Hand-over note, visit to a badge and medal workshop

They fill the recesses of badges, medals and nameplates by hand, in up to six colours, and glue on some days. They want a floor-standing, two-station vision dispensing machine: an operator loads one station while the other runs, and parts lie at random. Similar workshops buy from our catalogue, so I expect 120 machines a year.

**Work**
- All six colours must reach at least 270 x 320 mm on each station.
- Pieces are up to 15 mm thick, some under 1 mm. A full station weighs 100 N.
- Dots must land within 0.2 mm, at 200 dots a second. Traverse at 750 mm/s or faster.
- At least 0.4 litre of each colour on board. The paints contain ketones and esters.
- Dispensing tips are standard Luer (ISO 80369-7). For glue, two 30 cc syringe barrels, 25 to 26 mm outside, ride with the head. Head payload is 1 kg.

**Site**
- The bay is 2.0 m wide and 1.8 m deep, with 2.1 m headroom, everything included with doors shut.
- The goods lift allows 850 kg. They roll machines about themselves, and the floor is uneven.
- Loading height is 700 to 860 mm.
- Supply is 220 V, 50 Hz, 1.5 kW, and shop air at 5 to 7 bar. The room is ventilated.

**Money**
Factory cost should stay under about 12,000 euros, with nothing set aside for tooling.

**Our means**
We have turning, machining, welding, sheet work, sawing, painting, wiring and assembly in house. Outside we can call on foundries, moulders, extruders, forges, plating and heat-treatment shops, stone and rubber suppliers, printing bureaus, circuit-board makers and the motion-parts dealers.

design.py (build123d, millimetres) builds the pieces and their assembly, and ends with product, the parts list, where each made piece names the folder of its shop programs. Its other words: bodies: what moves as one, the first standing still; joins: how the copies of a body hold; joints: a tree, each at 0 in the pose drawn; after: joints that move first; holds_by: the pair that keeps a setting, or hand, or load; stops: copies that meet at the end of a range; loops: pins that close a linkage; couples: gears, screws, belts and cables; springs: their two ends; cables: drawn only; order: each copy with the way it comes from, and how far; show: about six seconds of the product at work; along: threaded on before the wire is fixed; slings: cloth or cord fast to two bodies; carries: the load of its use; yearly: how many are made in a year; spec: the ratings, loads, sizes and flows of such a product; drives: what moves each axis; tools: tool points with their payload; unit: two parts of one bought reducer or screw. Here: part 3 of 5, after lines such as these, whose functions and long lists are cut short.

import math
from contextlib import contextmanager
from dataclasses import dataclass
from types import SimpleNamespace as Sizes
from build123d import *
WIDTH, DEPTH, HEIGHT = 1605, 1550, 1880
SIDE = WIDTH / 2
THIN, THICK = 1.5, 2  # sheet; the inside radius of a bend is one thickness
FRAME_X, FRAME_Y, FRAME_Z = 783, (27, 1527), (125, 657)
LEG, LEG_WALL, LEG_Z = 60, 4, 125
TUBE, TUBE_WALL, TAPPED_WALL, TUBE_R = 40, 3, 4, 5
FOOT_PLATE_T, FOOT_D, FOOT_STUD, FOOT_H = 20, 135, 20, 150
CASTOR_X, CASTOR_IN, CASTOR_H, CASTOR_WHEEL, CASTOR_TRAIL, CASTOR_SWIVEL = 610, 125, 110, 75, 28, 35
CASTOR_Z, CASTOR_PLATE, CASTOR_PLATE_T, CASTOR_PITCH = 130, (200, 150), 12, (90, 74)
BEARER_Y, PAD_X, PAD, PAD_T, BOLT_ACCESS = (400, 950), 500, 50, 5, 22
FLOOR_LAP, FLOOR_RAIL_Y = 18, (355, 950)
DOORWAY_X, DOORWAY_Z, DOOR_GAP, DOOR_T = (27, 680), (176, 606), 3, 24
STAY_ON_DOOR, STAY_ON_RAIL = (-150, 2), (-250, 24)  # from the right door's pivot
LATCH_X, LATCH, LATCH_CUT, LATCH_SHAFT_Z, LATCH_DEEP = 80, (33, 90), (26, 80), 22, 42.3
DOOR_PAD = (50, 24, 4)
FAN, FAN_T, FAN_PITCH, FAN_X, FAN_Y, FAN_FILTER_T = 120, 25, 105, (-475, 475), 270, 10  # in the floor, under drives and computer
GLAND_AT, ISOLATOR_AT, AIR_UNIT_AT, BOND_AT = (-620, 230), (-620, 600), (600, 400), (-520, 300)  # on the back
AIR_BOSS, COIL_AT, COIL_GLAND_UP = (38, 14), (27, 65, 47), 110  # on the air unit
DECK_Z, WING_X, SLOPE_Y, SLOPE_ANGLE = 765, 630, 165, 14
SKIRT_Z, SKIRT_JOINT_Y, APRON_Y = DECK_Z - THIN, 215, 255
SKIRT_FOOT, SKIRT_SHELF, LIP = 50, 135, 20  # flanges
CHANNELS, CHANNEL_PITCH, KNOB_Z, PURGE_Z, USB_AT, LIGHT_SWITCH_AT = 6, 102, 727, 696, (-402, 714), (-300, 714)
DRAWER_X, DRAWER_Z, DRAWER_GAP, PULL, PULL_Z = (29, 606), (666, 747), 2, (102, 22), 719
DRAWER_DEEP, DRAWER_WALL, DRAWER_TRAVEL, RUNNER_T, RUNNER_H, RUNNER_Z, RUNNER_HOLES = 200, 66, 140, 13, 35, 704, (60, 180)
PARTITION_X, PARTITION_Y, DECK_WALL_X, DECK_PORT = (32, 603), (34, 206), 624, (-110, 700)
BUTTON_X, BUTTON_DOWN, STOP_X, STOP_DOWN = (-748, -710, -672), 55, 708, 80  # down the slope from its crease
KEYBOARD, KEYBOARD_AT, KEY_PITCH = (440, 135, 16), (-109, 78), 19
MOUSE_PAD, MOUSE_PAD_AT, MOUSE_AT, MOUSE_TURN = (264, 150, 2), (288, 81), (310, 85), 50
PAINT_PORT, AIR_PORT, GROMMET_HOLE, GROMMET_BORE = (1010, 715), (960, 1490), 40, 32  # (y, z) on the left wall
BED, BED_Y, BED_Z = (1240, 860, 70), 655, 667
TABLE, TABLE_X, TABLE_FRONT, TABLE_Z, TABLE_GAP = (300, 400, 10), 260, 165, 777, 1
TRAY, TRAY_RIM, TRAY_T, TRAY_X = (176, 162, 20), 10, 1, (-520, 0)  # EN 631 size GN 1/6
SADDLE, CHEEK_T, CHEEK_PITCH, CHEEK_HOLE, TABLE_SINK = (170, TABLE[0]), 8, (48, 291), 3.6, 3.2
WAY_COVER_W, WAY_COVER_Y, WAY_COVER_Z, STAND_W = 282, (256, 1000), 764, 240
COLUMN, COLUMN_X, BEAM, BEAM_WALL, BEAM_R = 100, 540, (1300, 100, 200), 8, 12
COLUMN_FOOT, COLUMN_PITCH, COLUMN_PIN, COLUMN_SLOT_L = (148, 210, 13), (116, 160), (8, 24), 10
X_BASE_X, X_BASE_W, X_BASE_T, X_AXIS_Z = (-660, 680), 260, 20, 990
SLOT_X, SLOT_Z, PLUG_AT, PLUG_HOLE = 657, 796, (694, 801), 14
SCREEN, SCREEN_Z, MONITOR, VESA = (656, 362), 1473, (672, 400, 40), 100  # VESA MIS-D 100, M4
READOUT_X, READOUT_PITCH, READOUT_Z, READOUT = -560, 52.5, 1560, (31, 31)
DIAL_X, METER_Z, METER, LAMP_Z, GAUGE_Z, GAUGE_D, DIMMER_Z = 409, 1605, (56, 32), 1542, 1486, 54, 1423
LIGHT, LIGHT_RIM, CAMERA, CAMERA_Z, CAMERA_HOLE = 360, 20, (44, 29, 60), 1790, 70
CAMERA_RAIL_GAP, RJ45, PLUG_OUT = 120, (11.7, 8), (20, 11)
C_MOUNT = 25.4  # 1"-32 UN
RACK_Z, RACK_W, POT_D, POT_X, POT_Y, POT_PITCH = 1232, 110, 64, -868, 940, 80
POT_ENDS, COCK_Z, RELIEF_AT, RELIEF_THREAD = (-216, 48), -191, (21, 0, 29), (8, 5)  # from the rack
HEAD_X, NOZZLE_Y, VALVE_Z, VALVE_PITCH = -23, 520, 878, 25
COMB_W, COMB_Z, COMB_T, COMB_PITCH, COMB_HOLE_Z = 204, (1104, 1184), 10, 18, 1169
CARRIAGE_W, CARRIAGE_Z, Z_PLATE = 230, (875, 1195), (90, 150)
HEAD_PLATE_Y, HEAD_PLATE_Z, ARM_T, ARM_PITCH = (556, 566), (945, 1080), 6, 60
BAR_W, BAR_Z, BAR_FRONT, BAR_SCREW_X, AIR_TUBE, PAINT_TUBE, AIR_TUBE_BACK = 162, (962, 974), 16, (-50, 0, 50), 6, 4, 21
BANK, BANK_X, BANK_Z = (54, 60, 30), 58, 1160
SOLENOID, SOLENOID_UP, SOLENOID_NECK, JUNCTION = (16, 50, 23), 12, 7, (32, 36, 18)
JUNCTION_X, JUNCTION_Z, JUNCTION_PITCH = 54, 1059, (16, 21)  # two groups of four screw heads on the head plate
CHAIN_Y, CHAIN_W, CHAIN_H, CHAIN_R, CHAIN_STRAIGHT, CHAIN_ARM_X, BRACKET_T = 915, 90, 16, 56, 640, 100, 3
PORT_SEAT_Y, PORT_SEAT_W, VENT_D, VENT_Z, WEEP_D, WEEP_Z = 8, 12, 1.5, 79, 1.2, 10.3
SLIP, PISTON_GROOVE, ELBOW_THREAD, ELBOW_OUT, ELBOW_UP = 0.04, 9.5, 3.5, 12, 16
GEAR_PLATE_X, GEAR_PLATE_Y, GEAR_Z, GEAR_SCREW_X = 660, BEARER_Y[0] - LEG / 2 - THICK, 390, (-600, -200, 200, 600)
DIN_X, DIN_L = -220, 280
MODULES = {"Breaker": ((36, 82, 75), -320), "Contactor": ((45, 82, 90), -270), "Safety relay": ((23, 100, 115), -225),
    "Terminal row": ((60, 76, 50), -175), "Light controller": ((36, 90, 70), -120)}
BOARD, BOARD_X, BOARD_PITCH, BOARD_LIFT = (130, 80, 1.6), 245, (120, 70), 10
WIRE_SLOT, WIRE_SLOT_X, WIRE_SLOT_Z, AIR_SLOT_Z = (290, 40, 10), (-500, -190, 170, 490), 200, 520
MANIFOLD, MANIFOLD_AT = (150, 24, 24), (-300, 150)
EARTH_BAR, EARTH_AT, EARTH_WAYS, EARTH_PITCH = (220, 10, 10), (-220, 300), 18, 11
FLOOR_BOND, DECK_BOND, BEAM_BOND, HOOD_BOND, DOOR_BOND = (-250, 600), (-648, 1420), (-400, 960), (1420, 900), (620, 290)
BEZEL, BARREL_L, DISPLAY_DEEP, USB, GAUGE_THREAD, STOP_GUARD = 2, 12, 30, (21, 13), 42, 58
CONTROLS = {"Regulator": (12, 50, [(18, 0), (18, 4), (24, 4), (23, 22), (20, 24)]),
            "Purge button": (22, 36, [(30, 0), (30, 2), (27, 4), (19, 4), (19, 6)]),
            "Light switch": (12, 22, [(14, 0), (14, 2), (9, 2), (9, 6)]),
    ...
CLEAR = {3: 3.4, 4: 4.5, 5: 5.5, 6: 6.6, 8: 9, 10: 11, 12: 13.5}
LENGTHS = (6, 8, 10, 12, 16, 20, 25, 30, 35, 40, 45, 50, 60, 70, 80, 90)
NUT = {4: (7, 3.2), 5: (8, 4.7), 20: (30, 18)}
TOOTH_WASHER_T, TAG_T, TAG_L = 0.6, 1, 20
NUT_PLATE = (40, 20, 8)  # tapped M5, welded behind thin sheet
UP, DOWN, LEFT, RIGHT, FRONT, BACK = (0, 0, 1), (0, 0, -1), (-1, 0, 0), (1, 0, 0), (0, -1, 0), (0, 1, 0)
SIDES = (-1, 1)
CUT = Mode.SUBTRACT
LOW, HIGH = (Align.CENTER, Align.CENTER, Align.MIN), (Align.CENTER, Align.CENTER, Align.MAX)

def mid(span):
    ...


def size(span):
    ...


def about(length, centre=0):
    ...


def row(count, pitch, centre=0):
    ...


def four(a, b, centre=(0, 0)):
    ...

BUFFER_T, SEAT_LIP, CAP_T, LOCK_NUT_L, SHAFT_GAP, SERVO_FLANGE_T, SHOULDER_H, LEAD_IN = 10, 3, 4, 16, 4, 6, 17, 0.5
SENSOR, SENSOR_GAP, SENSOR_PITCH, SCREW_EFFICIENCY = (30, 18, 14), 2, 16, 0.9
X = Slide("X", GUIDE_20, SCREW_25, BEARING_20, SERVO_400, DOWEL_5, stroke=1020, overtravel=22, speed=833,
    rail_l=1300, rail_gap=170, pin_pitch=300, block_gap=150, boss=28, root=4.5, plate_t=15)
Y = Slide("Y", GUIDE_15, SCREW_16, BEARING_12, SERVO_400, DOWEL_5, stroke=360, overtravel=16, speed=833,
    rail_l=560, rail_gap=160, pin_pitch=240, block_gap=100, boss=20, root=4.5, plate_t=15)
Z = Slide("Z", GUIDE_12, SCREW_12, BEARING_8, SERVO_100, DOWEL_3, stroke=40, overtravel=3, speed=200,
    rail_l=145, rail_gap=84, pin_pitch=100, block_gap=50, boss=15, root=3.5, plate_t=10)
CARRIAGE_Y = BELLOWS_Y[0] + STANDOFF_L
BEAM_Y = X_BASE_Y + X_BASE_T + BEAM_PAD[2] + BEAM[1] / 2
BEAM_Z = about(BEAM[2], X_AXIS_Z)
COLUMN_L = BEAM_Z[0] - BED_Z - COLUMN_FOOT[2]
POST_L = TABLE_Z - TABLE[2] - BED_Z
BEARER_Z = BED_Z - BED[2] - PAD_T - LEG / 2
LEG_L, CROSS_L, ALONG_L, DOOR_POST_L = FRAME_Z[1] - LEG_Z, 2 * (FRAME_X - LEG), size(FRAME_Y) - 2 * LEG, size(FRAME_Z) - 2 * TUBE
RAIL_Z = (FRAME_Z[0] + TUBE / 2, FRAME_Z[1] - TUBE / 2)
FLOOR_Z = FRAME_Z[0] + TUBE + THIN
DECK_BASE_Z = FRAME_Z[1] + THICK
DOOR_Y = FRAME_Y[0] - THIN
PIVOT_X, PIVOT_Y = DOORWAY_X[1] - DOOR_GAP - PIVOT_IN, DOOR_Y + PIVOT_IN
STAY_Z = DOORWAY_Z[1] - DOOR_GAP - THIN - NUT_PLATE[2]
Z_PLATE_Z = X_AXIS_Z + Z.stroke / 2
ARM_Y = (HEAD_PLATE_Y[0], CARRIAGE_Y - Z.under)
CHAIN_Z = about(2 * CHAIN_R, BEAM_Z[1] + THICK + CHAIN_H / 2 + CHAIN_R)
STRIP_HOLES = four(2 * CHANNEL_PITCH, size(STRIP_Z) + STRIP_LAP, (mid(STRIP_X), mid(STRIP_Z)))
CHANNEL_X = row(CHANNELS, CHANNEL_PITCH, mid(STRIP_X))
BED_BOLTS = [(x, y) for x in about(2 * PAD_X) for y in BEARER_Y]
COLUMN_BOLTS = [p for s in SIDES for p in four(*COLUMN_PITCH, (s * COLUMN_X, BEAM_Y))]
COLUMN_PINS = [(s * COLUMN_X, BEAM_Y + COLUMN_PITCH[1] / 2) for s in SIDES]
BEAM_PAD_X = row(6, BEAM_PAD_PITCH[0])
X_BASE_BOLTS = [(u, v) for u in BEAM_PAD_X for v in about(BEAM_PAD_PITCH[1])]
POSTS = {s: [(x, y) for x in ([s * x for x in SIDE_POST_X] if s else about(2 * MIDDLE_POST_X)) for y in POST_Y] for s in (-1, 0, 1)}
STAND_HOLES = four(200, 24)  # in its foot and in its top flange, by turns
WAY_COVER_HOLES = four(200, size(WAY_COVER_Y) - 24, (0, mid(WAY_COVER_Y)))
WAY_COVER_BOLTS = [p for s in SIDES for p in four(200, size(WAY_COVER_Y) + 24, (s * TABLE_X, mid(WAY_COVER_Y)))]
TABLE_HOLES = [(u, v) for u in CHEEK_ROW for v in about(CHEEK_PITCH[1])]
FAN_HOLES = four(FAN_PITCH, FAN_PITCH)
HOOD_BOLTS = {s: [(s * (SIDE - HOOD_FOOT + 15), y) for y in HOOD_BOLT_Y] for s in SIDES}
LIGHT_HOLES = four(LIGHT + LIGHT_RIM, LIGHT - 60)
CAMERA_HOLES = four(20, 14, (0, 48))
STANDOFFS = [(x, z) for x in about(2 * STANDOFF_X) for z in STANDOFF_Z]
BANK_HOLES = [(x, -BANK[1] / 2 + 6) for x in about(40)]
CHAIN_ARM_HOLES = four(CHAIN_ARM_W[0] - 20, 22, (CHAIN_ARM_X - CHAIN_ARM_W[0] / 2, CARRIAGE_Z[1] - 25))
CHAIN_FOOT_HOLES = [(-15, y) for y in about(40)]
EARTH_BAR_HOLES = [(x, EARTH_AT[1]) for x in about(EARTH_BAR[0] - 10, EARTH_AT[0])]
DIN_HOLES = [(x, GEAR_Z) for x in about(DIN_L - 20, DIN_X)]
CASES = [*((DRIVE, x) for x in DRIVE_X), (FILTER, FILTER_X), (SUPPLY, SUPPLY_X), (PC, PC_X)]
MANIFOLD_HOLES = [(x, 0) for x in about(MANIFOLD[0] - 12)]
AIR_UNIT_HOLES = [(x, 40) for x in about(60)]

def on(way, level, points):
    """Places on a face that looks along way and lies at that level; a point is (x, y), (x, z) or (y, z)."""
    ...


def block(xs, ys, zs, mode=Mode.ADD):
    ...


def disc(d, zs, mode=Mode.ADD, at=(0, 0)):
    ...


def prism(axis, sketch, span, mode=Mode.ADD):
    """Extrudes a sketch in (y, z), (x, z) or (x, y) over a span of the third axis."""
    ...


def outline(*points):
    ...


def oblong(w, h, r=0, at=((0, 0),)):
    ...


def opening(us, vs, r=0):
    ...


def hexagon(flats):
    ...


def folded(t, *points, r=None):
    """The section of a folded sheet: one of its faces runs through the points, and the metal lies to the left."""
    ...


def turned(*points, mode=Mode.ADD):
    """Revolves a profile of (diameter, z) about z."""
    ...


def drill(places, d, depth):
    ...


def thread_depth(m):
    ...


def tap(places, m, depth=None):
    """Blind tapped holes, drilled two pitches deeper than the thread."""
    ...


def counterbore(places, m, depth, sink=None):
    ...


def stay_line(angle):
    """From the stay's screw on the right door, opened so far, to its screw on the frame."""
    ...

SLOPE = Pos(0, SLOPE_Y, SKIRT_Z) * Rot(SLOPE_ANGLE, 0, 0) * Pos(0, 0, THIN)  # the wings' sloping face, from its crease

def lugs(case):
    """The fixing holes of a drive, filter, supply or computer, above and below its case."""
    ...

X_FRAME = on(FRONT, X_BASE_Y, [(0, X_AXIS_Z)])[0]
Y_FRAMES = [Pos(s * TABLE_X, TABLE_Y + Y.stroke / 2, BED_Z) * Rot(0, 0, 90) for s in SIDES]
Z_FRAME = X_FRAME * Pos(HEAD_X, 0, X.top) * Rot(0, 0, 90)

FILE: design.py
def make_elbow(tube_d):
    """Its thread points to -z, its mouth to +y."""
    with BuildPart() as elbow:
        disc(5, (-ELBOW_THREAD, 0))
        extrude(hexagon(8), 4)
        disc(7, (0, ELBOW_OUT))
        with Locations(*on(BACK, 0, [(0, ELBOW_OUT)])):
            disc(tube_d + 5, (-5, ELBOW_UP))
            disc(tube_d, (-2, ELBOW_UP), CUT)
        disc(2.4, (-ELBOW_THREAD, ELBOW_OUT), CUT)
    return elbow.part


def make_solenoid():  # its outlet points to -z, its supply mouth to +y
    w, h, deep = SOLENOID
    with BuildPart() as solenoid:
        disc(5, (-ELBOW_THREAD, 0))
        extrude(hexagon(8), SOLENOID_NECK)  # long enough for a plain spanner beside the valve's barrel
        prism("z", opening(about(w), (SOLENOID_UP - h, SOLENOID_UP), 1), (SOLENOID_NECK, SOLENOID_NECK + deep))
        drill(on(BACK, SOLENOID_UP, [(0, AIR_TUBE_BACK - PORT_SEAT_Y)]), AIR_TUBE, 10)
        drill(on(UP, SOLENOID_NECK + deep, [(0, -8)]), 4.5, 3)  # exhaust
        disc(2.4, (-ELBOW_THREAD, SOLENOID_NECK + 2), CUT)
    return solenoid.part


def make_valve_junction():
    w, h, deep = JUNCTION
    with BuildPart() as junction:
        extrude(oblong(w, h, 2), deep)
        tap(on(DOWN, 0, four(*JUNCTION_PITCH)), 4)
    return junction.part


def make_chain_end():
    with BuildPart() as end:
        block((-30, 0), about(CHAIN_W + 2 * CHAIN_H), (0, CHAIN_H))
        block((-30, 0), about(CHAIN_W), (2, CHAIN_H), CUT)
        drill(on(UP, 2, CHAIN_FOOT_HOLES), CLEAR[5], 2)
    return end.part


def make_air_block():
    w, h, deep = BANK
    with BuildPart() as bank:
        extrude(oblong(w, h, 1), 12)
        for x in row(3, COMB_PITCH):
            disc(AIR_TUBE + 6, (0, deep), at=(x, COMB_HOLE_Z - BANK_Z - 3))
        drill(on(UP, deep, [(x, COMB_HOLE_Z - BANK_Z - 3) for x in row(3, COMB_PITCH)]), AIR_TUBE, 8)
        drill(on(UP, 12, BANK_HOLES), CLEAR[4], 12)
    return bank.part


def make_paint_pot():
    """Hangs by its collar at z = 0; air enters the lid, paint leaves through the cock below."""
    d = POT_D
    with BuildPart() as pot:
        turned((4, POT_ENDS[0]), (11, POT_ENDS[0]), (11, -202), (18, -202), (18, -180), (d, -160), (d, 0), (d + 12, 0), (d + 12, 9), (d + 8, 10),
            (d + 12, 11), (d + 12, 26), (d + 6, 29),
               (12, 29), (12, POT_ENDS[1]), (4, POT_ENDS[1]), (4, 24), (d - 3, 24), (d - 3, -159), (4, -182))
        drill(on(FRONT, -9, [(0, COCK_Z)]), 6, 5)
        drill([Pos(RELIEF_AT)], *RELIEF_THREAD)
    return pot.part


def make_relief_valve():  # its ring is pulled to vent the pot before the lid comes off
    d, length = RELIEF_THREAD
    with BuildPart() as valve:
        turned((0, -length), (d, -length), (d, 0), (9, 0), (9, 13), (2.5, 13), (2.5, 17), (0, 17))
        extrude(hexagon(11), 5)
        with Locations(*on(RIGHT, 0, [(0, 21)])):
            Torus(5, 0.6)
        disc(4, (-length, 8), CUT)
    return valve.part


def make_pot_cock():
    with BuildPart() as handle:
        disc(6, (4, 14))
        prism("z", oblong(36, 12, 6), (12, 22))
    return handle.part


def make_air_manifold():
    with BuildPart() as manifold:
        extrude(oblong(*MANIFOLD[:2], 2), MANIFOLD[2])
        with Locations(*MANIFOLD_HOLES):
            Hole(CLEAR[4] / 2)
        drill(on(FRONT, -MANIFOLD[1] / 2, [(x, MANIFOLD[2] / 2) for x in row(CHANNELS, 20)]), 4, 8)
    return manifold.part


def make_air_unit():
    """Filter, regulator and dump valve on one bracket outside the cabinet, where its bowl is seen and drains; its outlets pass through the wall at z = 0."""
    x, y, _ = COIL_AT
    with BuildPart() as unit:
        block(about(100), (-20, 50), (0, 10))
        block(about(100), about(40), (0, 55))
        disc(AIR_BOSS[0], (-AIR_BOSS[1], 0))
        drill(on(LEFT, -50, [(0, 34)]), 8, 14)
        with Locations(*on(BACK, 0, [(-22, 34)])):
            disc(38, (-110, 0))
            disc(8, (-122, 0))
            disc(30, (0, 70))
        block(about(30, x), (0, y), (20, 55))
        drill(on(DOWN, 0, AIR_UNIT_HOLES), 4, 9)
    return unit.part


def make_purge_tray():
    w, d, deep = TRAY[0] - 2 * TRAY_RIM, TRAY[1] - 2 * TRAY_RIM, TRAY[2]
    with BuildPart() as tray:
        extrude(oblong(*TRAY[:2], 22), TRAY_T)
        prism("z", oblong(w, d, 15), (1 - deep, 0))
        prism("z", oblong(w - 2, d - 2, 14), (2 - deep, 1), CUT)
    return tray.part


def make_grommet():
    hole, bore = GROMMET_HOLE, GROMMET_BORE
    with BuildPart() as grommet:
        turned((bore, 2), (hole + 6, 2), (hole + 6, 0), (hole, 0), (hole, -THICK), (hole + 3, -THICK), (hole, -THICK - 3), (bore, -THICK - 3))
    return grommet.part


def make_sleeve(hole, bore, t):
    with BuildPart() as sleeve:
        turned((bore, 1), (hole + 1.6, 1), (hole + 1.6, 0), (hole, 0), (hole, -t), (hole + 0.8, -t), (hole, -t - 1.5), (bore, -t - 1.5))
    return sleeve.part


def make_edging(w, h, r, t):  # lines a cable opening in thin sheet, whose face is z = 0
    with BuildPart() as edging:
        prism("z", oblong(w + 6, h + 6, r + 3), (0, 1.5))
        prism("z", oblong(w, h, r), (-t, 0))
        prism("z", oblong(w + 2, h + 2, r + 1), (-t - 1.5, -t))
        prism("z", oblong(w - 6, h - 6, r - 3), about(10), CUT)
    return edging.part


# ---------------------------------------------------------------- bought: cabinet fittings
def make_door_pad():
    with BuildPart() as pad:
        extrude(oblong(*DOOR_PAD[:2], 2), DOOR_PAD[2])
    return pad.part


def make_levelling_foot():
    with BuildPart() as foot:
        turned((0, 0), (FOOT_D, 0), (FOOT_D, 12), (FOOT_D - 12, 18), (44, 26), (FOOT_STUD, 28), (FOOT_STUD, FOOT_H), (0, FOOT_H))
        prism("z", hexagon(30), (26, 42))
    return foot.part


def make_castor_fork(s):
    """The plate is z = 0; the fork has swivelled outward."""
    axle = CASTOR_WHEEL / 2 - CASTOR_H
    with BuildPart() as fork:
        cheeks = outline((30, -14), (-40, -14), (-CASTOR_TRAIL - 14, axle - 10), (-CASTOR_TRAIL + 10, axle - 10))
        extrude(Rot(0, 0, s * CASTOR_SWIVEL) * (Plane.YZ * cheeks), 28, both=True)
        with Locations(Rot(0, 0, s * CASTOR_SWIVEL)):
            block(about(44), about(200), (-CASTOR_H, -19), CUT)
            with Locations(*on(RIGHT, 0, [(-CASTOR_TRAIL, axle)])):
                disc(12, about(60))
        disc(62, (-14, 0))
        prism("z", oblong(CASTOR_PITCH[0] + 22, CASTOR_PITCH[1] + 22, 8), (-4, 0))
        drill(on(UP, 0, four(*CASTOR_PITCH)), CLEAR[8], 4)
    return fork.part


def make_castor_wheel():
    with BuildPart() as wheel:
        disc(CASTOR_WHEEL, about(42))
        fillet(wheel.edges().filter_by(GeomType.CIRCLE), 7)
        disc(24, about(43.8))
        Hole(12.2 / 2)
    return wheel.part


def barbs(w, h, t):
    """Two spring catches behind a panel t thick, on a body w x h."""
    for s in SIDES:
        prism("x", outline((s * (h / 2 - 1), -t), (s * (h / 2 + 0.6), -t), (s * (h / 2 - 1), -t - 8)), about(w / 3))


def make_latch():
    w, h = LATCH_CUT[0] - 0.3, LATCH_CUT[1] - 0.3
    with BuildPart() as latch:
        extrude(oblong(*LATCH, 12), 5)
        chamfer(latch.edges().group_by(Axis.Z)[-1], 1.5)
        prism("z", oblong(19, 72, 8), (3, 5), CUT)
        prism("z", oblong(16, 42, 7, [(0, -13)]), (3, 6))  # the lift handle
        prism("z", oblong(w, h, 6), (-20, 0))
        barbs(w, h, THIN)
        disc(14.1, (-20, 6), CUT, (0, LATCH_SHAFT_Z))
        disc(17.1, (-10.05, -5.95), CUT, (0, LATCH_SHAFT_Z))
    return latch.part


def make_latch_barrel():
    with BuildPart() as barrel:
        disc(14, (-LATCH_DEEP, 5))
        disc(17, (-10, -6))
        block(about(7), about(7), (-LATCH_DEEP - 2.8, 0))  # drives the tongue
        block(about(1.5), about(8), (2, 5), CUT)
        drill(on(DOWN, -LATCH_DEEP - 3, [(0, 0)]), 5, thread_depth(5))
    return barrel.part


def make_latch_tongue():  # turns behind the door post
    with BuildPart() as tongue:
        extrude(opening((-9, LATCH_X - 8), about(18), 4), 3)
        block(about(7.1), about(7.1), (0, 3), CUT)
    return tongue.part


def make_runner_track():
    """Along x from the drawer's front; its back, on the partition, is z = 0."""
    with BuildPart() as track:
        block((4, DRAWER_DEEP + 2), about(RUNNER_H), (0, RUNNER_T - 1))
        block((0, DRAWER_DEEP), about(RUNNER_H - 5), (7, RUNNER_T - 2), CUT)
        block((0, DRAWER_DEEP), about(RUNNER_H - 11), (7, RUNNER_T), CUT)
        block((DRAWER_DEEP - DRAWER_TRAVEL - 6, DRAWER_DEEP), about(RUNNER_H - 11), (4.6, 7), CUT)
        drill(on(DOWN, 0, [(u, 0) for u in RUNNER_HOLES]), 4, 7)
    return track.part


def make_runner_bar():
    with BuildPart() as bar:
        block((4, DRAWER_DEEP), about(RUNNER_H - 5.2), (7.1, RUNNER_T - 2.1))
        block((4, DRAWER_DEEP), about(RUNNER_H - 12), (7.1, RUNNER_T))
        block((DRAWER_DEEP - 6, DRAWER_DEEP), about(10), (5, 8))  # the stop
        drill(on(UP, RUNNER_T, [(u, 0) for u in RUNNER_HOLES]), 4, 6)
    return bar.part


def snap_in(face, proud, deep):
    """A bezel on the panel at z = 0, and a case that snaps in behind it."""
    w, h = face[0] - 2 * BEZEL - 0.3, face[1] - 2 * BEZEL - 0.3
    extrude(oblong(*face, 1.5), proud)
    block(about(w), about(h), (-deep, 0))
    barbs(w, h, THIN)


def make_drawer_pull():
    with BuildPart() as pull:
        snap_in(PULL, 2, 16)
        prism("z", oblong(PULL[0] - 12, PULL[1] - 9, 2), (-14, 2), CUT)
    return pull.part


def make_hole_plug():
    d = PLUG_HOLE - 0.1
    with BuildPart() as plug:
        turned((0, 2.5), (d - 2, 2), (d + 3, 0), (d, 0), (d, -THIN), (d + 1, -THIN), (d - 1, -8), (d - 3, -8), (d - 3, 0), (0, 0))
    return plug.part


# ---------------------------------------------------------------- bought: controls, vision and electrics
def make_usb_socket():
    with BuildPart() as socket:
        snap_in(USB, 1.5, 24)
        block(about(12.5), about(5.1), (-9, 2), CUT)  # USB type A
        block(about(11), (0, 1.8), (-9, 0))
    return socket.part


def make_display(face):
    with BuildPart() as display:
        snap_in(face, 5, DISPLAY_DEEP)
        prism("z", oblong(face[0] - 7, face[1] - 7), (4, 5), CUT)
    return display.part


def make_readout_window():
    with BuildPart() as window:
        prism("z", oblong(READOUT[0] - 7, READOUT[1] - 7), (4, 5))
        prism("z", oblong(5, 3, 1, [(x, -8) for x in row(3, 7)]), (5, 5.6))
    return window.part


def make_control(kind):
    """A round panel part: its threaded barrel behind the panel's face at z = 0, its head in front."""
    d, deep, head = CONTROLS[kind]
    with BuildPart() as control:
        turned((0, -deep), (d - 2, -deep), (d - 2, -BARREL_L), (d, -BARREL_L), (d, 0), *head, (0, head[-1][1]))
    return control.part


def make_button_cap():
    with BuildPart() as cap:
        turned((0, 12), (21, 12), (21, 16), (18, 17), (0, 17))
    return cap.part


def make_gauge_dial():
    with BuildPart() as dial:
        disc(GAUGE_D - 10, (3, 4))
        with Locations((0, 0, 4)), PolarLocations(GAUGE_D / 2 - 9, 11, -45, 297):
            Box(4, 0.8, 0.6, mode=CUT)
        disc(5, (4, 6))
        prism("z", outline((-5, -7), (-7, -5), (12, 12)), (5, 5.5))
    return dial.part


def make_stop_guard():
    with BuildPart() as guard:
        extrude(oblong(STOP_GUARD, STOP_GUARD, 5), 22, taper=4)
        disc(40, (2, 22), CUT)
        Hole(22.3 / 2)
    return guard.part


def make_isolator():
    with BuildPart() as switch:
        add(make_control("Isolator"))
        prism("z", oblong(10, 44, 3), (10, 28))
    return switch.part


def make_gland():
    with BuildPart() as gland:
        disc(20, (-BARREL_L, 0))
        extrude(hexagon(24), 5)
        turned((0, 5), (23, 5), (23, 18), (15, 24), (0, 24))
        Hole(10 / 2)
    return gland.part


def make_monitor():
    """Its face is z = 0."""
    w, h, deep = MONITOR
    with BuildPart() as monitor:
        prism("z", oblong(w, h, 6), (-14, 0))
        prism("z", oblong(w - 200, h - 140, 30), (-deep, -14))
        prism("z", oblong(SCREEN[0] - 3, SCREEN[1] - 3, 12), (-2, 0), CUT)
        drill(on(DOWN, -deep, four(VESA, VESA)), 4, thread_depth(4))
    return monitor.part


def make_screen():
    with BuildPart() as screen:
        prism("z", oblong(SCREEN[0] - 6, SCREEN[1] - 6, 11), (-2, 0))
    return screen.part

def make_keyboard():
    # key widths in pitches, from the front row back; a negative one is a gap
    rows = ([1.25] * 3 + [6.25] + [1.25] * 4 + [-0.25, 1, 1, 1, -0.25, 2, 1, 1],
            [2.25] + [1] * 10 + [2.75, -1.25, 1, -1.25] + [1] * 4,
            [1.75] + [1] * 11 + [2.25, -3.5] + [1] * 4,
            [1.5] + [1] * 12 + [1.5, -0.25, 1, 1, 1, -0.25] + [1] * 4,
            [1] * 13 + [2, -0.25, 1, 1, 1, -0.25] + [1] * 4,
            [1, -1] + [1] * 4 + [-0.5] + [1] * 4 + [-0.5] + [1] * 4 + [-0.25, 1, 1, 1])
    with BuildPart() as keyboard:
        extrude(oblong(*KEYBOARD[:2], 6), KEYBOARD[2])
        with BuildSketch(Plane.XY.offset(KEYBOARD[2])):
            for keys, y in zip(rows, row(len(rows), KEY_PITCH + 1)):
                x = -11.25 * KEY_PITCH
                for key in keys:
                    if key > 0:
                        with Locations((x + key * KEY_PITCH / 2, y)):
                            Rectangle(key * KEY_PITCH - 4, KEY_PITCH - 4)
                    x += abs(key) * KEY_PITCH
        extrude(amount=8)
    return keyboard.part


def make_mouse():
    with BuildPart() as mouse:
        for z, w, length, y in ((0, 58, 108, 0), (10, 64, 114, 0), (22, 58, 98, -4), (32, 42, 66, -10), (38, 14, 22, -14)):
            with BuildSketch(Plane.XY.offset(z)), Locations((0, y)):
                Ellipse(w / 2, length / 2)
        loft()
        with Locations(*on(RIGHT, 0, [(28, 23)])):
            disc(20, about(6))
    return mouse.part


def make_mouse_pad():
    with BuildPart() as pad:
        extrude(oblong(*MOUSE_PAD[:2], 8), MOUSE_PAD[2])
    return pad.part


def make_camera():
    with BuildPart() as camera:
        extrude(oblong(*CAMERA[:2], 2), CAMERA[2])
        disc(C_MOUNT, (0, 6), CUT)
        drill(on(BACK, CAMERA[1] / 2, CAMERA_HOLES), 3, thread_depth(3))
        block(about(RJ45[0] + 0.2), about(RJ45[1] + 0.2), (CAMERA[2] - 12, CAMERA[2]), CUT)
        block(about(RJ45[0] + 0.2), about(RJ45[1] + 1.6), (CAMERA[2] - 12, CAMERA[2] - THIN), CUT)
    return camera.part


def make_camera_plug():  # angled, so that its lead leaves sideways under the top box
    out, up = PLUG_OUT
    with BuildPart() as plug:
        block(about(RJ45[0]), about(RJ45[1]), (-11, 0))
        barbs(*RJ45, THIN)
        extrude(opening(about(20), (4 - out, 8), 3), up + 7)
        with Locations(*on(FRONT, 0, [(0, up)])):
            disc(9, (0, out))
    return plug.part


def make_lens():
    with BuildPart() as lens:
        turned((0, 4), (C_MOUNT, 4), (C_MOUNT, 0), (34, 0), (34, -10), (39, -10), (39, -22), (36, -22), (36, -28), (39, -28), (39, -48), (33, -48),
            (31, -44), (0, -45))
    return lens.part


def make_panel_light():  # the camera looks through its middle
    with BuildPart() as light:
        prism("z", oblong(LIGHT + 2 * LIGHT_RIM, LIGHT + 2 * LIGHT_RIM, 6), (-2, 0))
        extrude(oblong(LIGHT, LIGHT, 3), 18)
        Hole(CAMERA_HOLE / 2)
        with Locations(*LIGHT_HOLES):
            Hole(CLEAR[3] / 2)
    return light.part


def make_fan():
    with BuildPart() as fan:
        extrude(oblong(FAN, FAN, 6), FAN_T)
        Hole(FAN / 2 - 3)
        disc(42, (0, FAN_T - 2))
        with PolarLocations(0, 2, 45, 180):
            Box(FAN, 5, 3, align=LOW)
        with Locations((0, 0, FAN_T / 2 + 1)), PolarLocations(36, 7):
            Box(36, 26, 1.2, rotation=(35, 0, 0))
        with BuildSketch(Plane.XY.offset(FAN_T)):  # the finger guard
            for r in range(FAN // 2 - 10, 0, -8):
                Circle(r + 1)
                Circle(r - 1, mode=CUT)
            with PolarLocations(0, 2, 45, 180):
                Rectangle(FAN + 10, 3)
        extrude(amount=1.5)
        with Locations(*FAN_HOLES):
            Hole(4 / 2)
    return fan.part


def make_fan_filter():  # under the floor; its grille snaps off to change the mat
    with BuildPart() as cassette:
        extrude(oblong(FAN + 4, FAN + 4, 6), FAN_FILTER_T)
        disc(FAN - 6, (0, FAN_FILTER_T - 2), CUT)
        prism("z", oblong(6, 92, 3, [(x, 0) for x in row(11, 8)]), (2, FAN_FILTER_T), CUT)
        counterbore(on(UP, FAN_FILTER_T, FAN_HOLES), 4, FAN_FILTER_T, FAN_FILTER_T - 2)
    return cassette.part


def make_case(case, sockets):  # a drive, filter, supply or computer on its fixing lugs, with sockets down its front
    w, h, deep = case
    with BuildPart() as unit:
        extrude(oblong(w, h + 30, 2), 2)
        extrude(oblong(w, h, 2), deep)
        drill(on(UP, 2, lugs(case)), CLEAR[4], 2)
        prism("z", oblong(14, h / sockets - 14, 1, [(w / 2 - 12, y) for y in row(sockets, h / sockets - 4)]), (deep, deep + 8))
        prism("z", oblong(3, h - 20, 0, [(x, 0) for x in row(int((w - 26) // 8), 8, -10)]), (deep - 4, deep), CUT)
    return unit.part


def make_din_rail():  # IEC 60715 top hat, 35 x 7.5
    with BuildPart() as rail:
        prism("x", folded(1, (-17.5, 6.5), (-13.5, 6.5), (-13.5, 0), (13.5, 0), (13.5, 6.5), (17.5, 6.5), r=0.5), about(DIN_L))
        drill(on(UP, 1, [(x - DIN_X, 0) for x, _ in DIN_HOLES]), CLEAR[4], 1)
    return rail.part


def make_module(kind):  # clips over the top-hat rail
    w, h, deep = MODULES[kind][0]
    with BuildPart() as module:
        block(about(w), about(h), (3, 0.7 * deep))
        block(about(w), about(45), (7.5, deep))
        block(about(w), about(35), (6.5, 7.5), CUT)
        block(about(w), about(34), (3, 6.5), CUT)
        drill(on(UP, 0.7 * deep, [(x, y) for x in row(int(w // 11), 11) for y in about(h - 14)]), 6, 5)
    return module.part


def make_earth_tag():
    with BuildPart() as tag:
        prism("z", opening(about(10), (2 - TAG_L, 5), 5), (0, TAG_T))
        block(about(5), (-TAG_L, -TAG_L / 2), (0, 5))
        Hole(5.3 / 2)
    return tag.part


def make_earth_bar():
    w, h, deep = EARTH_BAR
    with BuildPart() as bar:
        block(about(w), about(h), (0, deep))
        drill(on(UP, deep, [(x - EARTH_AT[0], 0) for x, _ in EARTH_BAR_HOLES]), CLEAR[4], deep)
        drill(on(FRONT, -h / 2, [(x, deep / 2) for x in row(EARTH_WAYS, EARTH_PITCH)]), 4.2, h)
        for x in row(EARTH_WAYS, EARTH_PITCH):
            disc(6, (deep, deep + 3), at=(x, 0))
    return bar.part


# ---------------------------------------------------------------- where each copy stands, in the order of assembly
PLACES, JOINS, ORDER = {}, [], []
BODIES = {"frame": []}
BENCHES = [ORDER]
HERE = Location()
DOORS = ("left door", "right door")


def toward(place, way=UP):
    """A direction of a place's own frame, in the machine's."""
    return [round(c, 6) + 0 for c in (place * Pos(way)).position - place.position]


def point(place, *offset):
    return [round(c, 4) for c in (place * Pos(*offset) if offset else place).position]


def stand(piece, places, body="frame"):
    """Gives copies of a piece their places, and returns their names."""
    known = PLACES.setdefault(piece, [])
    names = [f"{piece}-{len(known) + k + 1}" for k in range(len(places))]
    known += places
    if body != "frame":
        BODIES.setdefault(body, []).extend(names)
    return names


def step(names, way, travel, **more):
    BENCHES[-1].append({"put": names, "from": way, "travel": travel, **more})
    return names


def join(how, copies, *others):
    JOINS.extend([copy, other, how] for copy in copies for other in others)
    return copies


def put(piece, places, way, travel, body="frame", **more):
    return step(stand(piece, places, body), way, travel, **more)


def screws(places, m, length, body="frame", head="Cap", travel=None, **more):
    return put(f"{head} screw M{m}x{length}", places, toward(places[0]), travel or length + 2 * m, body, **more)


def bolt(places, m, grip, body="frame", **more):
    """Screws of the stock length that passes the grip and engages by up to two diameters."""
    return screws(places, m, max(n for n in LENGTHS if n <= grip + 2 * m), body, **more)


def spots(frame, points, z):
    return [frame * Pos(*p, z) for p in points]


@contextmanager
def bench(name, way, travel, **more):
    """What is put inside is built aside, and then comes in as one."""
    BENCHES.append([])
    yield
    ORDER.append({"group": name, "steps": BENCHES.pop()})
    step(["@" + name], way, travel, **more)


def clinch(sheet, m, places, body="frame", **more):
    # pressed in until the sheet flows into the undercut of the shank, which is drawn plain
    join("press", put(f"Clinch nut M{m}", places, toward(places[0]), 10, body, **more), *sheet)


def put_with_nuts(piece, place, way, travel, m, nuts, body="frame", **more):
    """A sheet whose clinch nuts, placed in its own frame, are pressed in beforehand."""
    with bench(f"{piece.lower()} {len(PLACES.get(piece, [])) + 1}", way, travel):
        sheet = put(piece, [place], UP, 20, body)
        clinch(sheet, m, [place * nut for nut in nuts], body, **more)
    return sheet


# Each weldment and each door has an earth screw of its own, on a face that is masked from the powder
BONDS = {"floor": on(UP, FLOOR_Z, [FLOOR_BOND])[0], "hood": on(RIGHT, THICK - SIDE, [HOOD_BOND])[0], "back": on(FRONT, FRAME_Y[1], [BOND_AT])[0],
         **{door: on(BACK, DOOR_Y + THIN, [(s * DOOR_BOND[0], DOOR_BOND[1])])[0] * Rot(0, 0, 180) for s, door in zip(SIDES, DOORS)}}
TAGS = {**{name: seat * Pos(0, 0, NUT_PLATE[2]) for name, seat in BONDS.items()},
        "beam": on(BACK, BEAM_Y + BEAM[1] / 2, [BEAM_BOND])[0] * Rot(0, 0, 180), "deck": on(UP, DECK_Z, [DECK_BOND])[0]}


def earth(name, body="frame", length=8, travel=40):
    seat = TAGS[name]
    put("Tooth washer", [seat], toward(seat), travel, body)
    put("Earth tag", [seat * Pos(0, 0, TOOTH_WASHER_T)], toward(seat), travel, body)
    screws([seat * Pos(0, 0, TOOTH_WASHER_T + TAG_T)], 5, length, body, "Button", travel)


def fit_control(kind, places, grip=THIN):
    """A round panel part from the front, and its nut from behind."""
    d, deep, _ = CONTROLS[kind]
    names = stand(kind, places)
    extra = {"Start button": "Button cap", "Air gauge": "Gauge dial"}.get(kind)
    inner = join("glue", stand(extra, places), *names) if extra else []  # cap and dial come fitted in their units
    step(names + inner, toward(places[0]), deep + 5)
    put(f"Panel nut M{d}", [p * Pos(0, 0, -grip - 4) for p in places], toward(places[0], DOWN), deep)


def dowels(d, length, places, base, body="frame"):
    join("press", put(f"Dowel {d}x{length}", places, toward(places[0]), length + 10, body), base)


def stay_point(s, offset):
    return [s * (PIVOT_X + offset[0]), PIVOT_Y + offset[1], STAY_Z]


def stay_way(s):
    way = stay_line(0).normalized()
    return [s * way.X, way.Y, 0]


def weld_frame():
    upright = Rot(0, -90, 0)
    corners = four(2 * FRAME_X - LEG, size(FRAME_Y) - LEG, (0, mid(FRAME_Y)))
    legs = put("Leg", [Pos(x, y, LEG_Z + LEG_L / 2) * upright for x, y in corners], UP, 600)
    for plate, leg in zip(put("Foot plate", spots(HERE, corners, LEG_Z - FOOT_PLATE_T), DOWN, 30), legs):
        join("weld", [plate], leg)
    front_legs, rear_legs, side_legs = legs[::2], legs[1::2], (legs[:2], legs[2:])
    front_y, rear_y = FRAME_Y[0] + TUBE / 2, FRAME_Y[1] - TUBE / 2

    def ring(z, turn):
        front = join("weld", put("Door rail", [Pos(0, front_y, z) * Rot(0, turn, 0)], FRONT, 80), *front_legs)
        rear = join("weld", put("Cross rail", [Pos(0, rear_y, z)], BACK, 80), *rear_legs)
        sides = [join("weld", put("Side rail", [Pos(s * (FRAME_X - TUBE / 2), mid(FRAME_Y), z) * Rot(0, 0, s * 90)], (s, 0, 0), 80), *pair)[0]
            for s, pair in zip(SIDES, side_legs)]
        return front + rear, sides

    ends, sides = ring(RAIL_Z[0], 0)
    join("weld", put("Floor rail", [Pos(0, y, RAIL_Z[0]) for y in FLOOR_RAIL_Y], UP, 600), *sides)
    for s, side in zip(SIDES, sides):
        for inward, y, end in zip((1, -1), FRAME_Y, ends):
            corner = Plane((s * (FRAME_X - TUBE), y + inward * TUBE, CASTOR_Z + CASTOR_PLATE_T / 2), x_dir=(-s, 0, 0), z_dir=(0, 0, -s * inward))
            join("weld", put("Castor plate", [corner.location], DOWN, 40), side, end)
    floor = put("Cabinet floor", [Pos(0, mid(FRAME_Y), FLOOR_Z - THIN)], UP, 600)
    join("weld", floor, *ends, *sides)  # stitch welds, as on all the skins
    join("weld", put("Door stop", [Pos(s * LATCH_X, DOOR_Y + DOOR_T + DOOR_PAD[2], FLOOR_Z) for s in SIDES], UP, 600), *floor)
    join("weld", put("Nut plate", [BONDS["floor"]], UP, 600), *floor)
    bearers = [join("weld", put("Side bearer", [Pos(s * (FRAME_X - LEG / 2), mid(FRAME_Y), BEARER_Z) * Rot(0, 0, s * 90)], (s, 0, 0), 80), *pair)[0]
        for s, pair in zip(SIDES, side_legs)]
    join("weld", put("Cross bearer", [Pos(0, y, BEARER_Z) for y in BEARER_Y], UP, 250), *bearers)
    top_ends, top_sides = ring(RAIL_Z[1], 180)
    for way, z, rail in ((UP, FRAME_Z[0] + TUBE, ends[0]), (DOWN, FRAME_Z[1] - TUBE, top_ends[0])):
        join("weld", put("Nut plate", on(way, z, [(x, PIVOT_Y) for x in about(2 * PIVOT_X)]), FRONT, 80), rail)
    join("weld", put("Stay post", [Pos(*stay_point(s, STAY_ON_RAIL)) for s in SIDES], DOWN, 40, path=[[0, 0, -40], [0, -80, 0]]), top_ends[0])
    join("weld", put("Door post", [Pos(0, front_y, mid(FRAME_Z)) * upright], FRONT, 80), ends[0], top_ends[0])
    join("weld", put("Cabinet front", on(FRONT, FRAME_Y[0], [(0, mid(FRAME_Z))]), FRONT, 50), *front_legs, ends[0], top_ends[0])
    for s, pair in zip(SIDES, side_legs):
        join("weld", put("Cabinet side", on((s, 0, 0), s * FRAME_X, [(mid(FRAME_Y), mid(FRAME_Z))]), (s, 0, 0), 50), *pair)

    nuts = [Pos(MANIFOLD_AT) * p for p in on(DOWN, 0, MANIFOLD_HOLES)]
    base = join("weld", put_with_nuts("Deck base", Pos(0, 0, FRAME_Z[1]), UP, 50, 4, nuts), top_ends[0], *top_sides)
    skirts = [join("weld", put(name, [HERE], UP, 150), rail)[0] for name, rail in zip(("Left skirt", "Right skirt"), top_sides)]
    for s, skirt in zip(SIDES, skirts):
        join("weld", put("Nut plate", on(DOWN, SKIRT_Z - THICK, HOOD_BOLTS[s]), (-s, 0, 0), SKIRT_SHELF,
            path=[[-2 * s * SKIRT_SHELF, 0, 0], [0, 0, 50]]), skirt)
    join("weld", put("Rear skirt", [HERE], BACK, 80), top_ends[1], *skirts)
    join("weld", put("Front skirt", [HERE], FRONT, 250), *base, *skirts)
    walls = [Pos(x, mid(PARTITION_Y)) * Rot(0, 0, turn) for x, turn in zip(PARTITION_X, (180, 0))]
    join("weld", put("Partition", walls, UP, 150), *base)
    wall = join("weld", put("Deck wall", [HERE], UP, 150), *base, "Partition-1", "Partition-2")
    join("snap", put("Grommet", on(BACK, PARTITION_Y[1] + THICK, [DECK_PORT]), BACK, 20, path=[[0, 60, 0], [0, 0, 120]]), *wall)
    earth("floor", travel=650)

    for s, hand in zip(SIDES, ("Left", "Right")):
        for y in (FRAME_Y[0] + CASTOR_IN, FRAME_Y[1] - CASTOR_IN):
            seat = Pos(s * CASTOR_X, y, CASTOR_Z)
            axle = seat * Rot(0, 0, s * CASTOR_SWIVEL) * Pos(0, -CASTOR_TRAIL, CASTOR_WHEEL / 2 - CASTOR_H) * Rot(0, 90, 0)
            step(stand(f"{hand} castor fork", [seat]) + stand("Castor wheel", [axle]), DOWN, 20)
            for x in about(CASTOR_PITCH[0]):
                screws([seat * p for p in on(DOWN, -4, [(x, y) for y in about(CASTOR_PITCH[1])])], 8, 12, path=[[0, 0, -16], [x, 0, 0], [0, 0, -CASTOR_H]])
    for k, corner in enumerate(corners):
        with bench(f"foot {k + 1}", DOWN, 60):
            put("Levelling foot", [Pos(corner)], UP, 20)
            put("Nut M20", [Pos(*corner, LEG_Z - FOOT_PLATE_T - NUT[20][1])], UP, 80)


def fit_electrics():
    def plate(points, lift=0):
        return on(FRONT, GEAR_PLATE_Y - lift, points)

    # the fans blow filtered air up over drives and computer; it leaves over and beside the mounting plate, and through the air hatch
    intakes = on(DOWN, FLOOR_Z - THIN, [(x, FAN_Y) for x in FAN_X])
    put("Fan", on(UP, FLOOR_Z, [(x, FAN_Y) for x in FAN_X]), FRONT, 400, path=[[0, 0, 30], [0, -400, 0]])
    put("Fan filter", intakes, DOWN, 50)
    screws([p for intake in intakes for p in spots(intake, FAN_HOLES, 2)], 4, 10, travel=50)
    with bench("electrics", UP, 650, path=[[0, -5, 0], [0, 0, 650]]):
        sheet, corners = put("Mounting plate", [HERE], UP, 20), four(*BOARD_PITCH, (BOARD_X, GEAR_Z))
        case_holes = [(x + u, GEAR_Z + v) for case, x in CASES for u, v in lugs(case)]
        clinch(sheet, 4, on(BACK, GEAR_PLATE_Y + THICK, case_holes + DIN_HOLES + EARTH_BAR_HOLES))
        clinch(sheet, 3, on(BACK, GEAR_PLATE_Y + THICK, corners))
        join("snap", put("Slot grommet", plate([(x, WIRE_SLOT_Z) for x in WIRE_SLOT_X]), FRONT, 40), *sheet)
        for (case, x), name in zip(CASES, ["Servo drive"] * 3 + ["Z servo drive", "Mains filter", "Power supply", "Computer"]):
            put(name, plate([(x, GEAR_Z)]), FRONT, 50)
        screws(plate(case_holes, 2), 4, 8, head="Button")
        rail = put("Top hat rail", plate([(DIN_X, GEAR_Z)]), FRONT, 30)
        screws(plate(DIN_HOLES, 1), 4, 6, head="Button")
        put("Earth bar", plate([EARTH_AT]), FRONT, 150)
        screws(plate(EARTH_BAR_HOLES, EARTH_BAR[2]), 4, 16)
        for name, (_, x) in MODULES.items():
            join("snap", put(name, plate([(x, GEAR_Z)]), FRONT, 130), *rail)
        put("Board standoff", plate(corners), FRONT, 20)
        put("Valve board", plate([(BOARD_X, GEAR_Z)], BOARD_LIFT), FRONT, 40)
        screws(plate(corners, BOARD_LIFT + BOARD[2]), 3, 6, head="Button")
    screws(plate([(x, BEARER_Z) for x in GEAR_SCREW_X]), 4, 8, head="Button")
    screws(on(UP, FLOOR_Z + THICK, [(x, FLOOR_RAIL_Y[0]) for x in GEAR_SCREW_X]), 4, 8, head="Button")


def fit_slide(a, frame, position, fixed, moving, base, plate):
    """Rails, blocks, ball screw with its bearings, servo and moving plate of one axis."""
    guide, screw, bearing, servo, n = a.guide, a.screw, a.bearing, a.servo, a.name
    rotor, out, motor_end, tail_end = f"{moving} screw", toward(frame), toward(frame, RIGHT), toward(frame, LEFT)

    def axial(u, way=1):
        return frame * Plane((u, 0, a.height), x_dir=(0, way, 0), z_dir=(way, 0, 0)).location

    dowels(a.dowel.d, a.dowel.length, [p for sunk, points in a.base_pins for p in spots(frame, points, -sunk)], base, fixed)
    put(f"{n} rail", [frame * Pos(0, v) for v in about(a.rail_gap)], out, 60, fixed)
    bolt(spots(frame, a.rail_holes, guide.h - guide.sink), guide.bolt, guide.h - guide.sink, fixed)
    for u in about(a.block_gap, position):
        put(f"{n} guide block", spots(frame, [(u, v) for v in about(a.rail_gap)], 0), motor_end, (a.rail_l + guide.block[0]) / 2 + 2 - u, moving)
    put("Limit switch", spots(frame, a.sensors, 0), out, 40, fixed)
    bolt(spots(frame, a.sensor_holes, SENSOR[2]), 3, SENSOR[2], fixed)

    with bench(rotor, out, 100):
        flange, cap = position - screw.nut_l / 2, a.cap
        shaft, _ = step(stand(f"{n} ball screw", [axial(0)], rotor) + stand(f"{n} ball nut", [axial(position)], moving), out, 50)
        put(f"{n} nut housing", [axial(flange + screw.flange_t, -1)], motor_end, a.tip - flange, moving)
        bolt(spots(axial(flange, -1), a.flange_holes, 0), screw.bolt, screw.flange_t, moving, travel=a.tip + flange)
        for way, end, kind, rows in ((1, motor_end, "fixed", 2), (-1, tail_end, "tail", 1)):
            with bench(f"{moving} {kind} block", end, 90):
                housing = put(f"{n} {kind} block", [axial(way * a.face, way)], end, 20, fixed)
                join("glue", put(f"{n} buffer", [axial(way * a.face, -way)], [-c for c in end], 20, fixed), *housing)
            for k in range(rows):
                seat = [axial(way * (a.shoulder + k * bearing.w), way)]
                _, inner = step(stand(f"{n} {kind} bearing", seat, fixed) + stand(f"{n} {kind} bearing ring", seat, rotor), end, 70)
                join("press", [inner], shaft)  # a k5 seat, drawn size for size
        put(f"{n} bearing cap", [axial(cap)], motor_end, 50, fixed)
        bolt(spots(axial(cap), four(bearing.cap, bearing.cap), CAP_T), bearing.cap_bolt, CAP_T, fixed)
        put(f"{n} lock nut", [axial(cap)], motor_end, 50, rotor)
        join("snap", put(f"{n} circlip", [axial(-a.shoulder - bearing.w, -1)], tail_end, 20, rotor), shaft)
    bolt(spots(frame, a.foot_holes, SHOULDER_H), screw.bolt, SHOULDER_H, fixed)

    small = "Z " * (a is Z)
    put(f"{small}motor bracket".capitalize(), [axial(a.flange - servo.bracket_t)], out, 100, fixed)
    bolt(spots(frame, a.bracket_holes, SHOULDER_H), servo.bolt, SHOULDER_H, fixed)
    coupling = join("clamp", put(f"{n} coupling", [axial(a.tip + SHAFT_GAP / 2)], motor_end, 70, rotor), shaft)
    _, shaft = step(stand(f"{small}servo".capitalize(), [axial(a.flange)], fixed) + stand(f"{small}servo rotor".capitalize(), [axial(a.flange)],
        rotor), motor_end, 40)
    join("clamp", coupling, shaft)
    bolt(spots(axial(a.flange), a.motor_holes, SERVO_FLANGE_T), servo.bolt, SERVO_FLANGE_T, fixed,
        path=[toward(frame, (servo.length + 20, 0, 0)), toward(frame, (0, 0, 200))])

    carriage = frame * Pos(position, 0)
    put(f"{n} riser", spots(carriage, [(0, v) for v in about(a.rail_gap)], guide.top), out, 60, moving)
    put(plate, [carriage * Pos(0, 0, a.top)], out, 40, moving)
    screws(spots(carriage, a.block_holes, a.top - a.block_sink), guide.bolt, a.block_screw, moving)
    bolt(spots(carriage, a.housing_holes, a.top - screw.bolt - 1), screw.bolt, a.plate_t - screw.bolt - 1, moving)


def on_head(way, level, points):
    """Like on(), with x from the head's middle."""
    return [Pos(HEAD_X, 0) * place for place in on(way, level, points)]


TABLES = ("left table", "right table")


def fit_mechanism():
    # the four levelling feet take the twist out of the frame, until the stone bears on all its pads; only then is it bolted
    put("Bed pad", on(UP, BEARER_Z + LEG / 2, BED_BOLTS), UP, 250)
    put("Bed", [HERE], UP, 300)
    bolt(on(DOWN, BEARER_Z + LEG / 2 - LEG_WALL, BED_BOLTS), 12, LEG_WALL + PAD_T, path=[[0, 0, -120], [0, DEPTH, 0]])
    for frame, body in zip(Y_FRAMES, TABLES):
        fit_slide(Y, frame, -Y.stroke / 2, "frame", body, "Bed-1", "Saddle")
    for x in about(2 * TABLE_X):
        for y, turn in zip(WAY_COVER_Y, (0, 180)):
            rear = put_with_nuts("Cover stand", Pos(x, y) * Rot(0, 0, turn), UP, 150, 4, on(DOWN, WAY_COVER_Z - THICK - THIN, STAND_HOLES[1::2]))
        join("snap", put("Oval grommet", on(BACK, WAY_COVER_Y[1], [(x, BED_Z + Y.height)]), BACK, 30), *rear)
    screws(on(UP, BED_Z + THIN, WAY_COVER_BOLTS), 5, 10)
    for place in [Pos(s * TABLE_X, 0) for s in SIDES]:
        screws(spots(place, WAY_COVER_HOLES[1::2], WAY_COVER_Z - THICK), 4, 6, head="Button")
        put("Way cover", [place], UP, 150)
        screws(spots(place, WAY_COVER_HOLES[::2], WAY_COVER_Z), 4, 6, head="Button")
    put("Worktop post", on(UP, BED_Z, [p for points in POSTS.values() for p in points]), UP, 20)

    dowels(*COLUMN_PIN, on(UP, BED_Z - COLUMN_PIN[1] / 2, COLUMN_PINS), "Bed-1")
    with bench("bridge", UP, 200):  # stress-relieved after welding; then its feet and pads are milled square to each other
        beam = put("Beam", [Pos(0, BEAM_Y, X_AXIS_Z)], UP, 50)
        join("weld", put("Beam pad", on(FRONT, BEAM_Y - BEAM[1] / 2, [(x, X_AXIS_Z) for x in BEAM_PAD_X]), FRONT, 30), *beam)
        for x in about(2 * COLUMN_X):
            column = join("weld", put("Column", [Pos(x, BEAM_Y, BEAM_Z[0] - COLUMN_L / 2) * Rot(0, 90, 0)], DOWN, 50), *beam)
            join("weld", put("Column foot", [Pos(x, BEAM_Y, BED_Z)], DOWN, 50), *column)
        join("weld", put("Chain tray", [Pos(0, CHAIN_Y, BEAM_Z[1])], UP, 50), *beam)
        earth("beam")
    for k, s in enumerate(SIDES):
        bolt(on(UP, BED_Z + COLUMN_FOOT[2], COLUMN_BOLTS[k::2]), 10, COLUMN_FOOT[2], path=[[0, 0, 60], [0, 40 * s, 0], [0, 0, 500]])


def fit_deck():
    with bench("control strip", BACK, 40, path=[[0, 50, 0], [-10, 0, 0], [0, 0, 120]]):
        clinch(put("Control strip", [Pos(0, THICK)], UP, 20), 3, on(BACK, THICK + THIN, STRIP_HOLES))
        fit_control("Purge button", on(FRONT, THICK, [(x, PURGE_Z) for x in CHANNEL_X]))
        fit_control("Regulator", on(FRONT, THICK, [(x, KNOB_Z) for x in CHANNEL_X]))
        fit_control("Light switch", on(FRONT, THICK, [LIGHT_SWITCH_AT]))
        join("snap", put("USB socket", on(FRONT, THICK, [USB_AT]), FRONT, 30), "Control strip-1")
    screws(on(FRONT, 0, STRIP_HOLES), 3, 6, head="Button")
    put("Air manifold", [Pos(*MANIFOLD_AT, DECK_BASE_Z)], UP, 120)
    screws(spots(Pos(MANIFOLD_AT), MANIFOLD_HOLES, DECK_BASE_Z + MANIFOLD[2]), 4, 30)

    for s, x in zip((1, -1), PARTITION_X):
        seat = on((s, 0, 0), x, [(0, RUNNER_Z)])
        step(stand("Runner track", seat) + stand("Runner bar", seat, "drawer"), (s, 0, 0), 30)
        screws(on((-s, 0, 0), x - s * THICK, [(y, RUNNER_Z) for y in RUNNER_HOLES]), 4, 6, head="Button", path=[[-35 * s, 0, 0], [0, 0, 120]])
    drawer = put("Drawer", [HERE], FRONT, DRAWER_DEEP + 10, "drawer")
    for s, x in zip((1, -1), PARTITION_X):
        screws(on((s, 0, 0), x + s * (RUNNER_T + THIN), [(y, RUNNER_Z) for y in RUNNER_HOLES]), 4, 6, "drawer", "Button")
    join("snap", put("Drawer pull", on(FRONT, 0, [(mid(DRAWER_X), PULL_Z)]), FRONT, 30, "drawer"), *drawer)

    # the polished top is one weldment, bonded to the coated skirt with a thin acrylic tape that is not drawn
    with bench("deck top", UP, 90):
        apron = join("glue", put("Apron", [HERE], UP, 60), "Front skirt-1", "Partition-1", "Partition-2", "Deck wall-1")
        for s, hand in zip(SIDES, ("Left", "Right")):
            join("weld", join("glue", put(f"{hand} wing", [HERE], (s, 0, 0), 20), f"{hand} skirt-1"), *apron)
        earth("deck", length=10)
        put("Nut M5", on(DOWN, SKIRT_Z, [DECK_BOND]), DOWN, 60)
        for x in BUTTON_X:
            fit_control("Start button", [SLOPE * Pos(x, -BUTTON_DOWN)])
        put("Stop guard", [SLOPE * Pos(STOP_X, -STOP_DOWN)], toward(SLOPE), 30)
        fit_control("Stop button", [SLOPE * Pos(STOP_X, -STOP_DOWN, 2)], THIN + 2)

    for s, name in zip((-1, 0, 1), ("Left worktop", "Middle worktop", "Right worktop")):
        put(name, [Pos(0, 0, TABLE_Z - TABLE[2])], UP, 30)
        bolt(on(UP, TABLE_Z - 6, POSTS[s]), 5, TABLE[2] - 6)
    for tray, plate in zip(put("Purge tray", [Pos(x, NOZZLE_Y, TABLE_Z - TRAY_T) for x in TRAY_X], UP, 30), ("Left worktop-1", "Middle worktop-1")):
        join("rests", [tray], plate)
    for frame, body in zip(Y_FRAMES, TABLES):
        saddle = frame * Pos(-Y.stroke / 2, 0)
        put("Table cheek", [saddle * Rot(0, 0, turn) * Pos(0, CHEEK_PITCH[1] / 2, Y.top) for turn in (0, 180)], UP, 60, body)
        put("Table", [saddle * Pos(0, 0, POST_L)], UP, 30, body)
        screws(spots(saddle, TABLE_HOLES, TABLE_Z - BED_Z - TABLE_SINK), 3, 40, body)


def fit_gantry():
    put("X base", [X_FRAME], FRONT, 50)
    screws(spots(X_FRAME, X_BASE_BOLTS, -9), 8, 20)
    put("Chain end", [Pos(0, CHAIN_Y, BEAM_Z[1] + THICK)], UP, 50)
    screws(spots(Pos(0, CHAIN_Y), CHAIN_FOOT_HOLES, BEAM_Z[1] + THICK + 2), 5, 12, head="Button")
    fit_slide(X, X_FRAME, HEAD_X, "frame", "carriage", "X base-1", "Carriage")
    put_with_nuts("Chain arm", Pos(HEAD_X, 0), UP, 80, 4, on(BACK, CARRIAGE_Y + X.plate_t + BRACKET_T, CHAIN_ARM_HOLES), "carriage")
    screws(on_head(FRONT, CARRIAGE_Y + 6, CHAIN_ARM_HOLES), 4, 16, "carriage")
    towed = Pos(HEAD_X + CHAIN_ARM_X, CHAIN_Y, CHAIN_Z[1] - CHAIN_H / 2)
    put("Chain end", [towed], UP, 50, "carriage")
    screws(spots(towed, CHAIN_FOOT_HOLES, 2), 5, 8, "carriage", "Button")
    fit_slide(Z, Z_FRAME, Z.stroke / 2, "carriage", "head", "Carriage-1", "Z plate")
    banks = on_head(FRONT, CARRIAGE_Y, [(s * BANK_X, BANK_Z) for s in SIDES])
    put("Air block", banks, FRONT, 60, "carriage")
    bolt([p for bank in banks for p in spots(bank, BANK_HOLES, 12)], 4, 12, "carriage")
    put("Cover standoff", on_head(FRONT, CARRIAGE_Y, STANDOFFS), FRONT, 20, "carriage")
    for s in SIDES:
        put("Head arm", on_head((s, 0, 0), s * Z_PLATE[1] / 2, [(mid(ARM_Y), Z_PLATE_Z)]), (s, 0, 0), 60, "head")
        arm_screws(s, ARM_Y[1] - Z.plate_t / 2)


def arm_screws(s, y):
    bolt(on_head((s, 0, 0), s * (Z_PLATE[1] / 2 + ARM_T), [(y, z) for z in about(ARM_PITCH, Z_PLATE_Z)]), 4, ARM_T, "head")
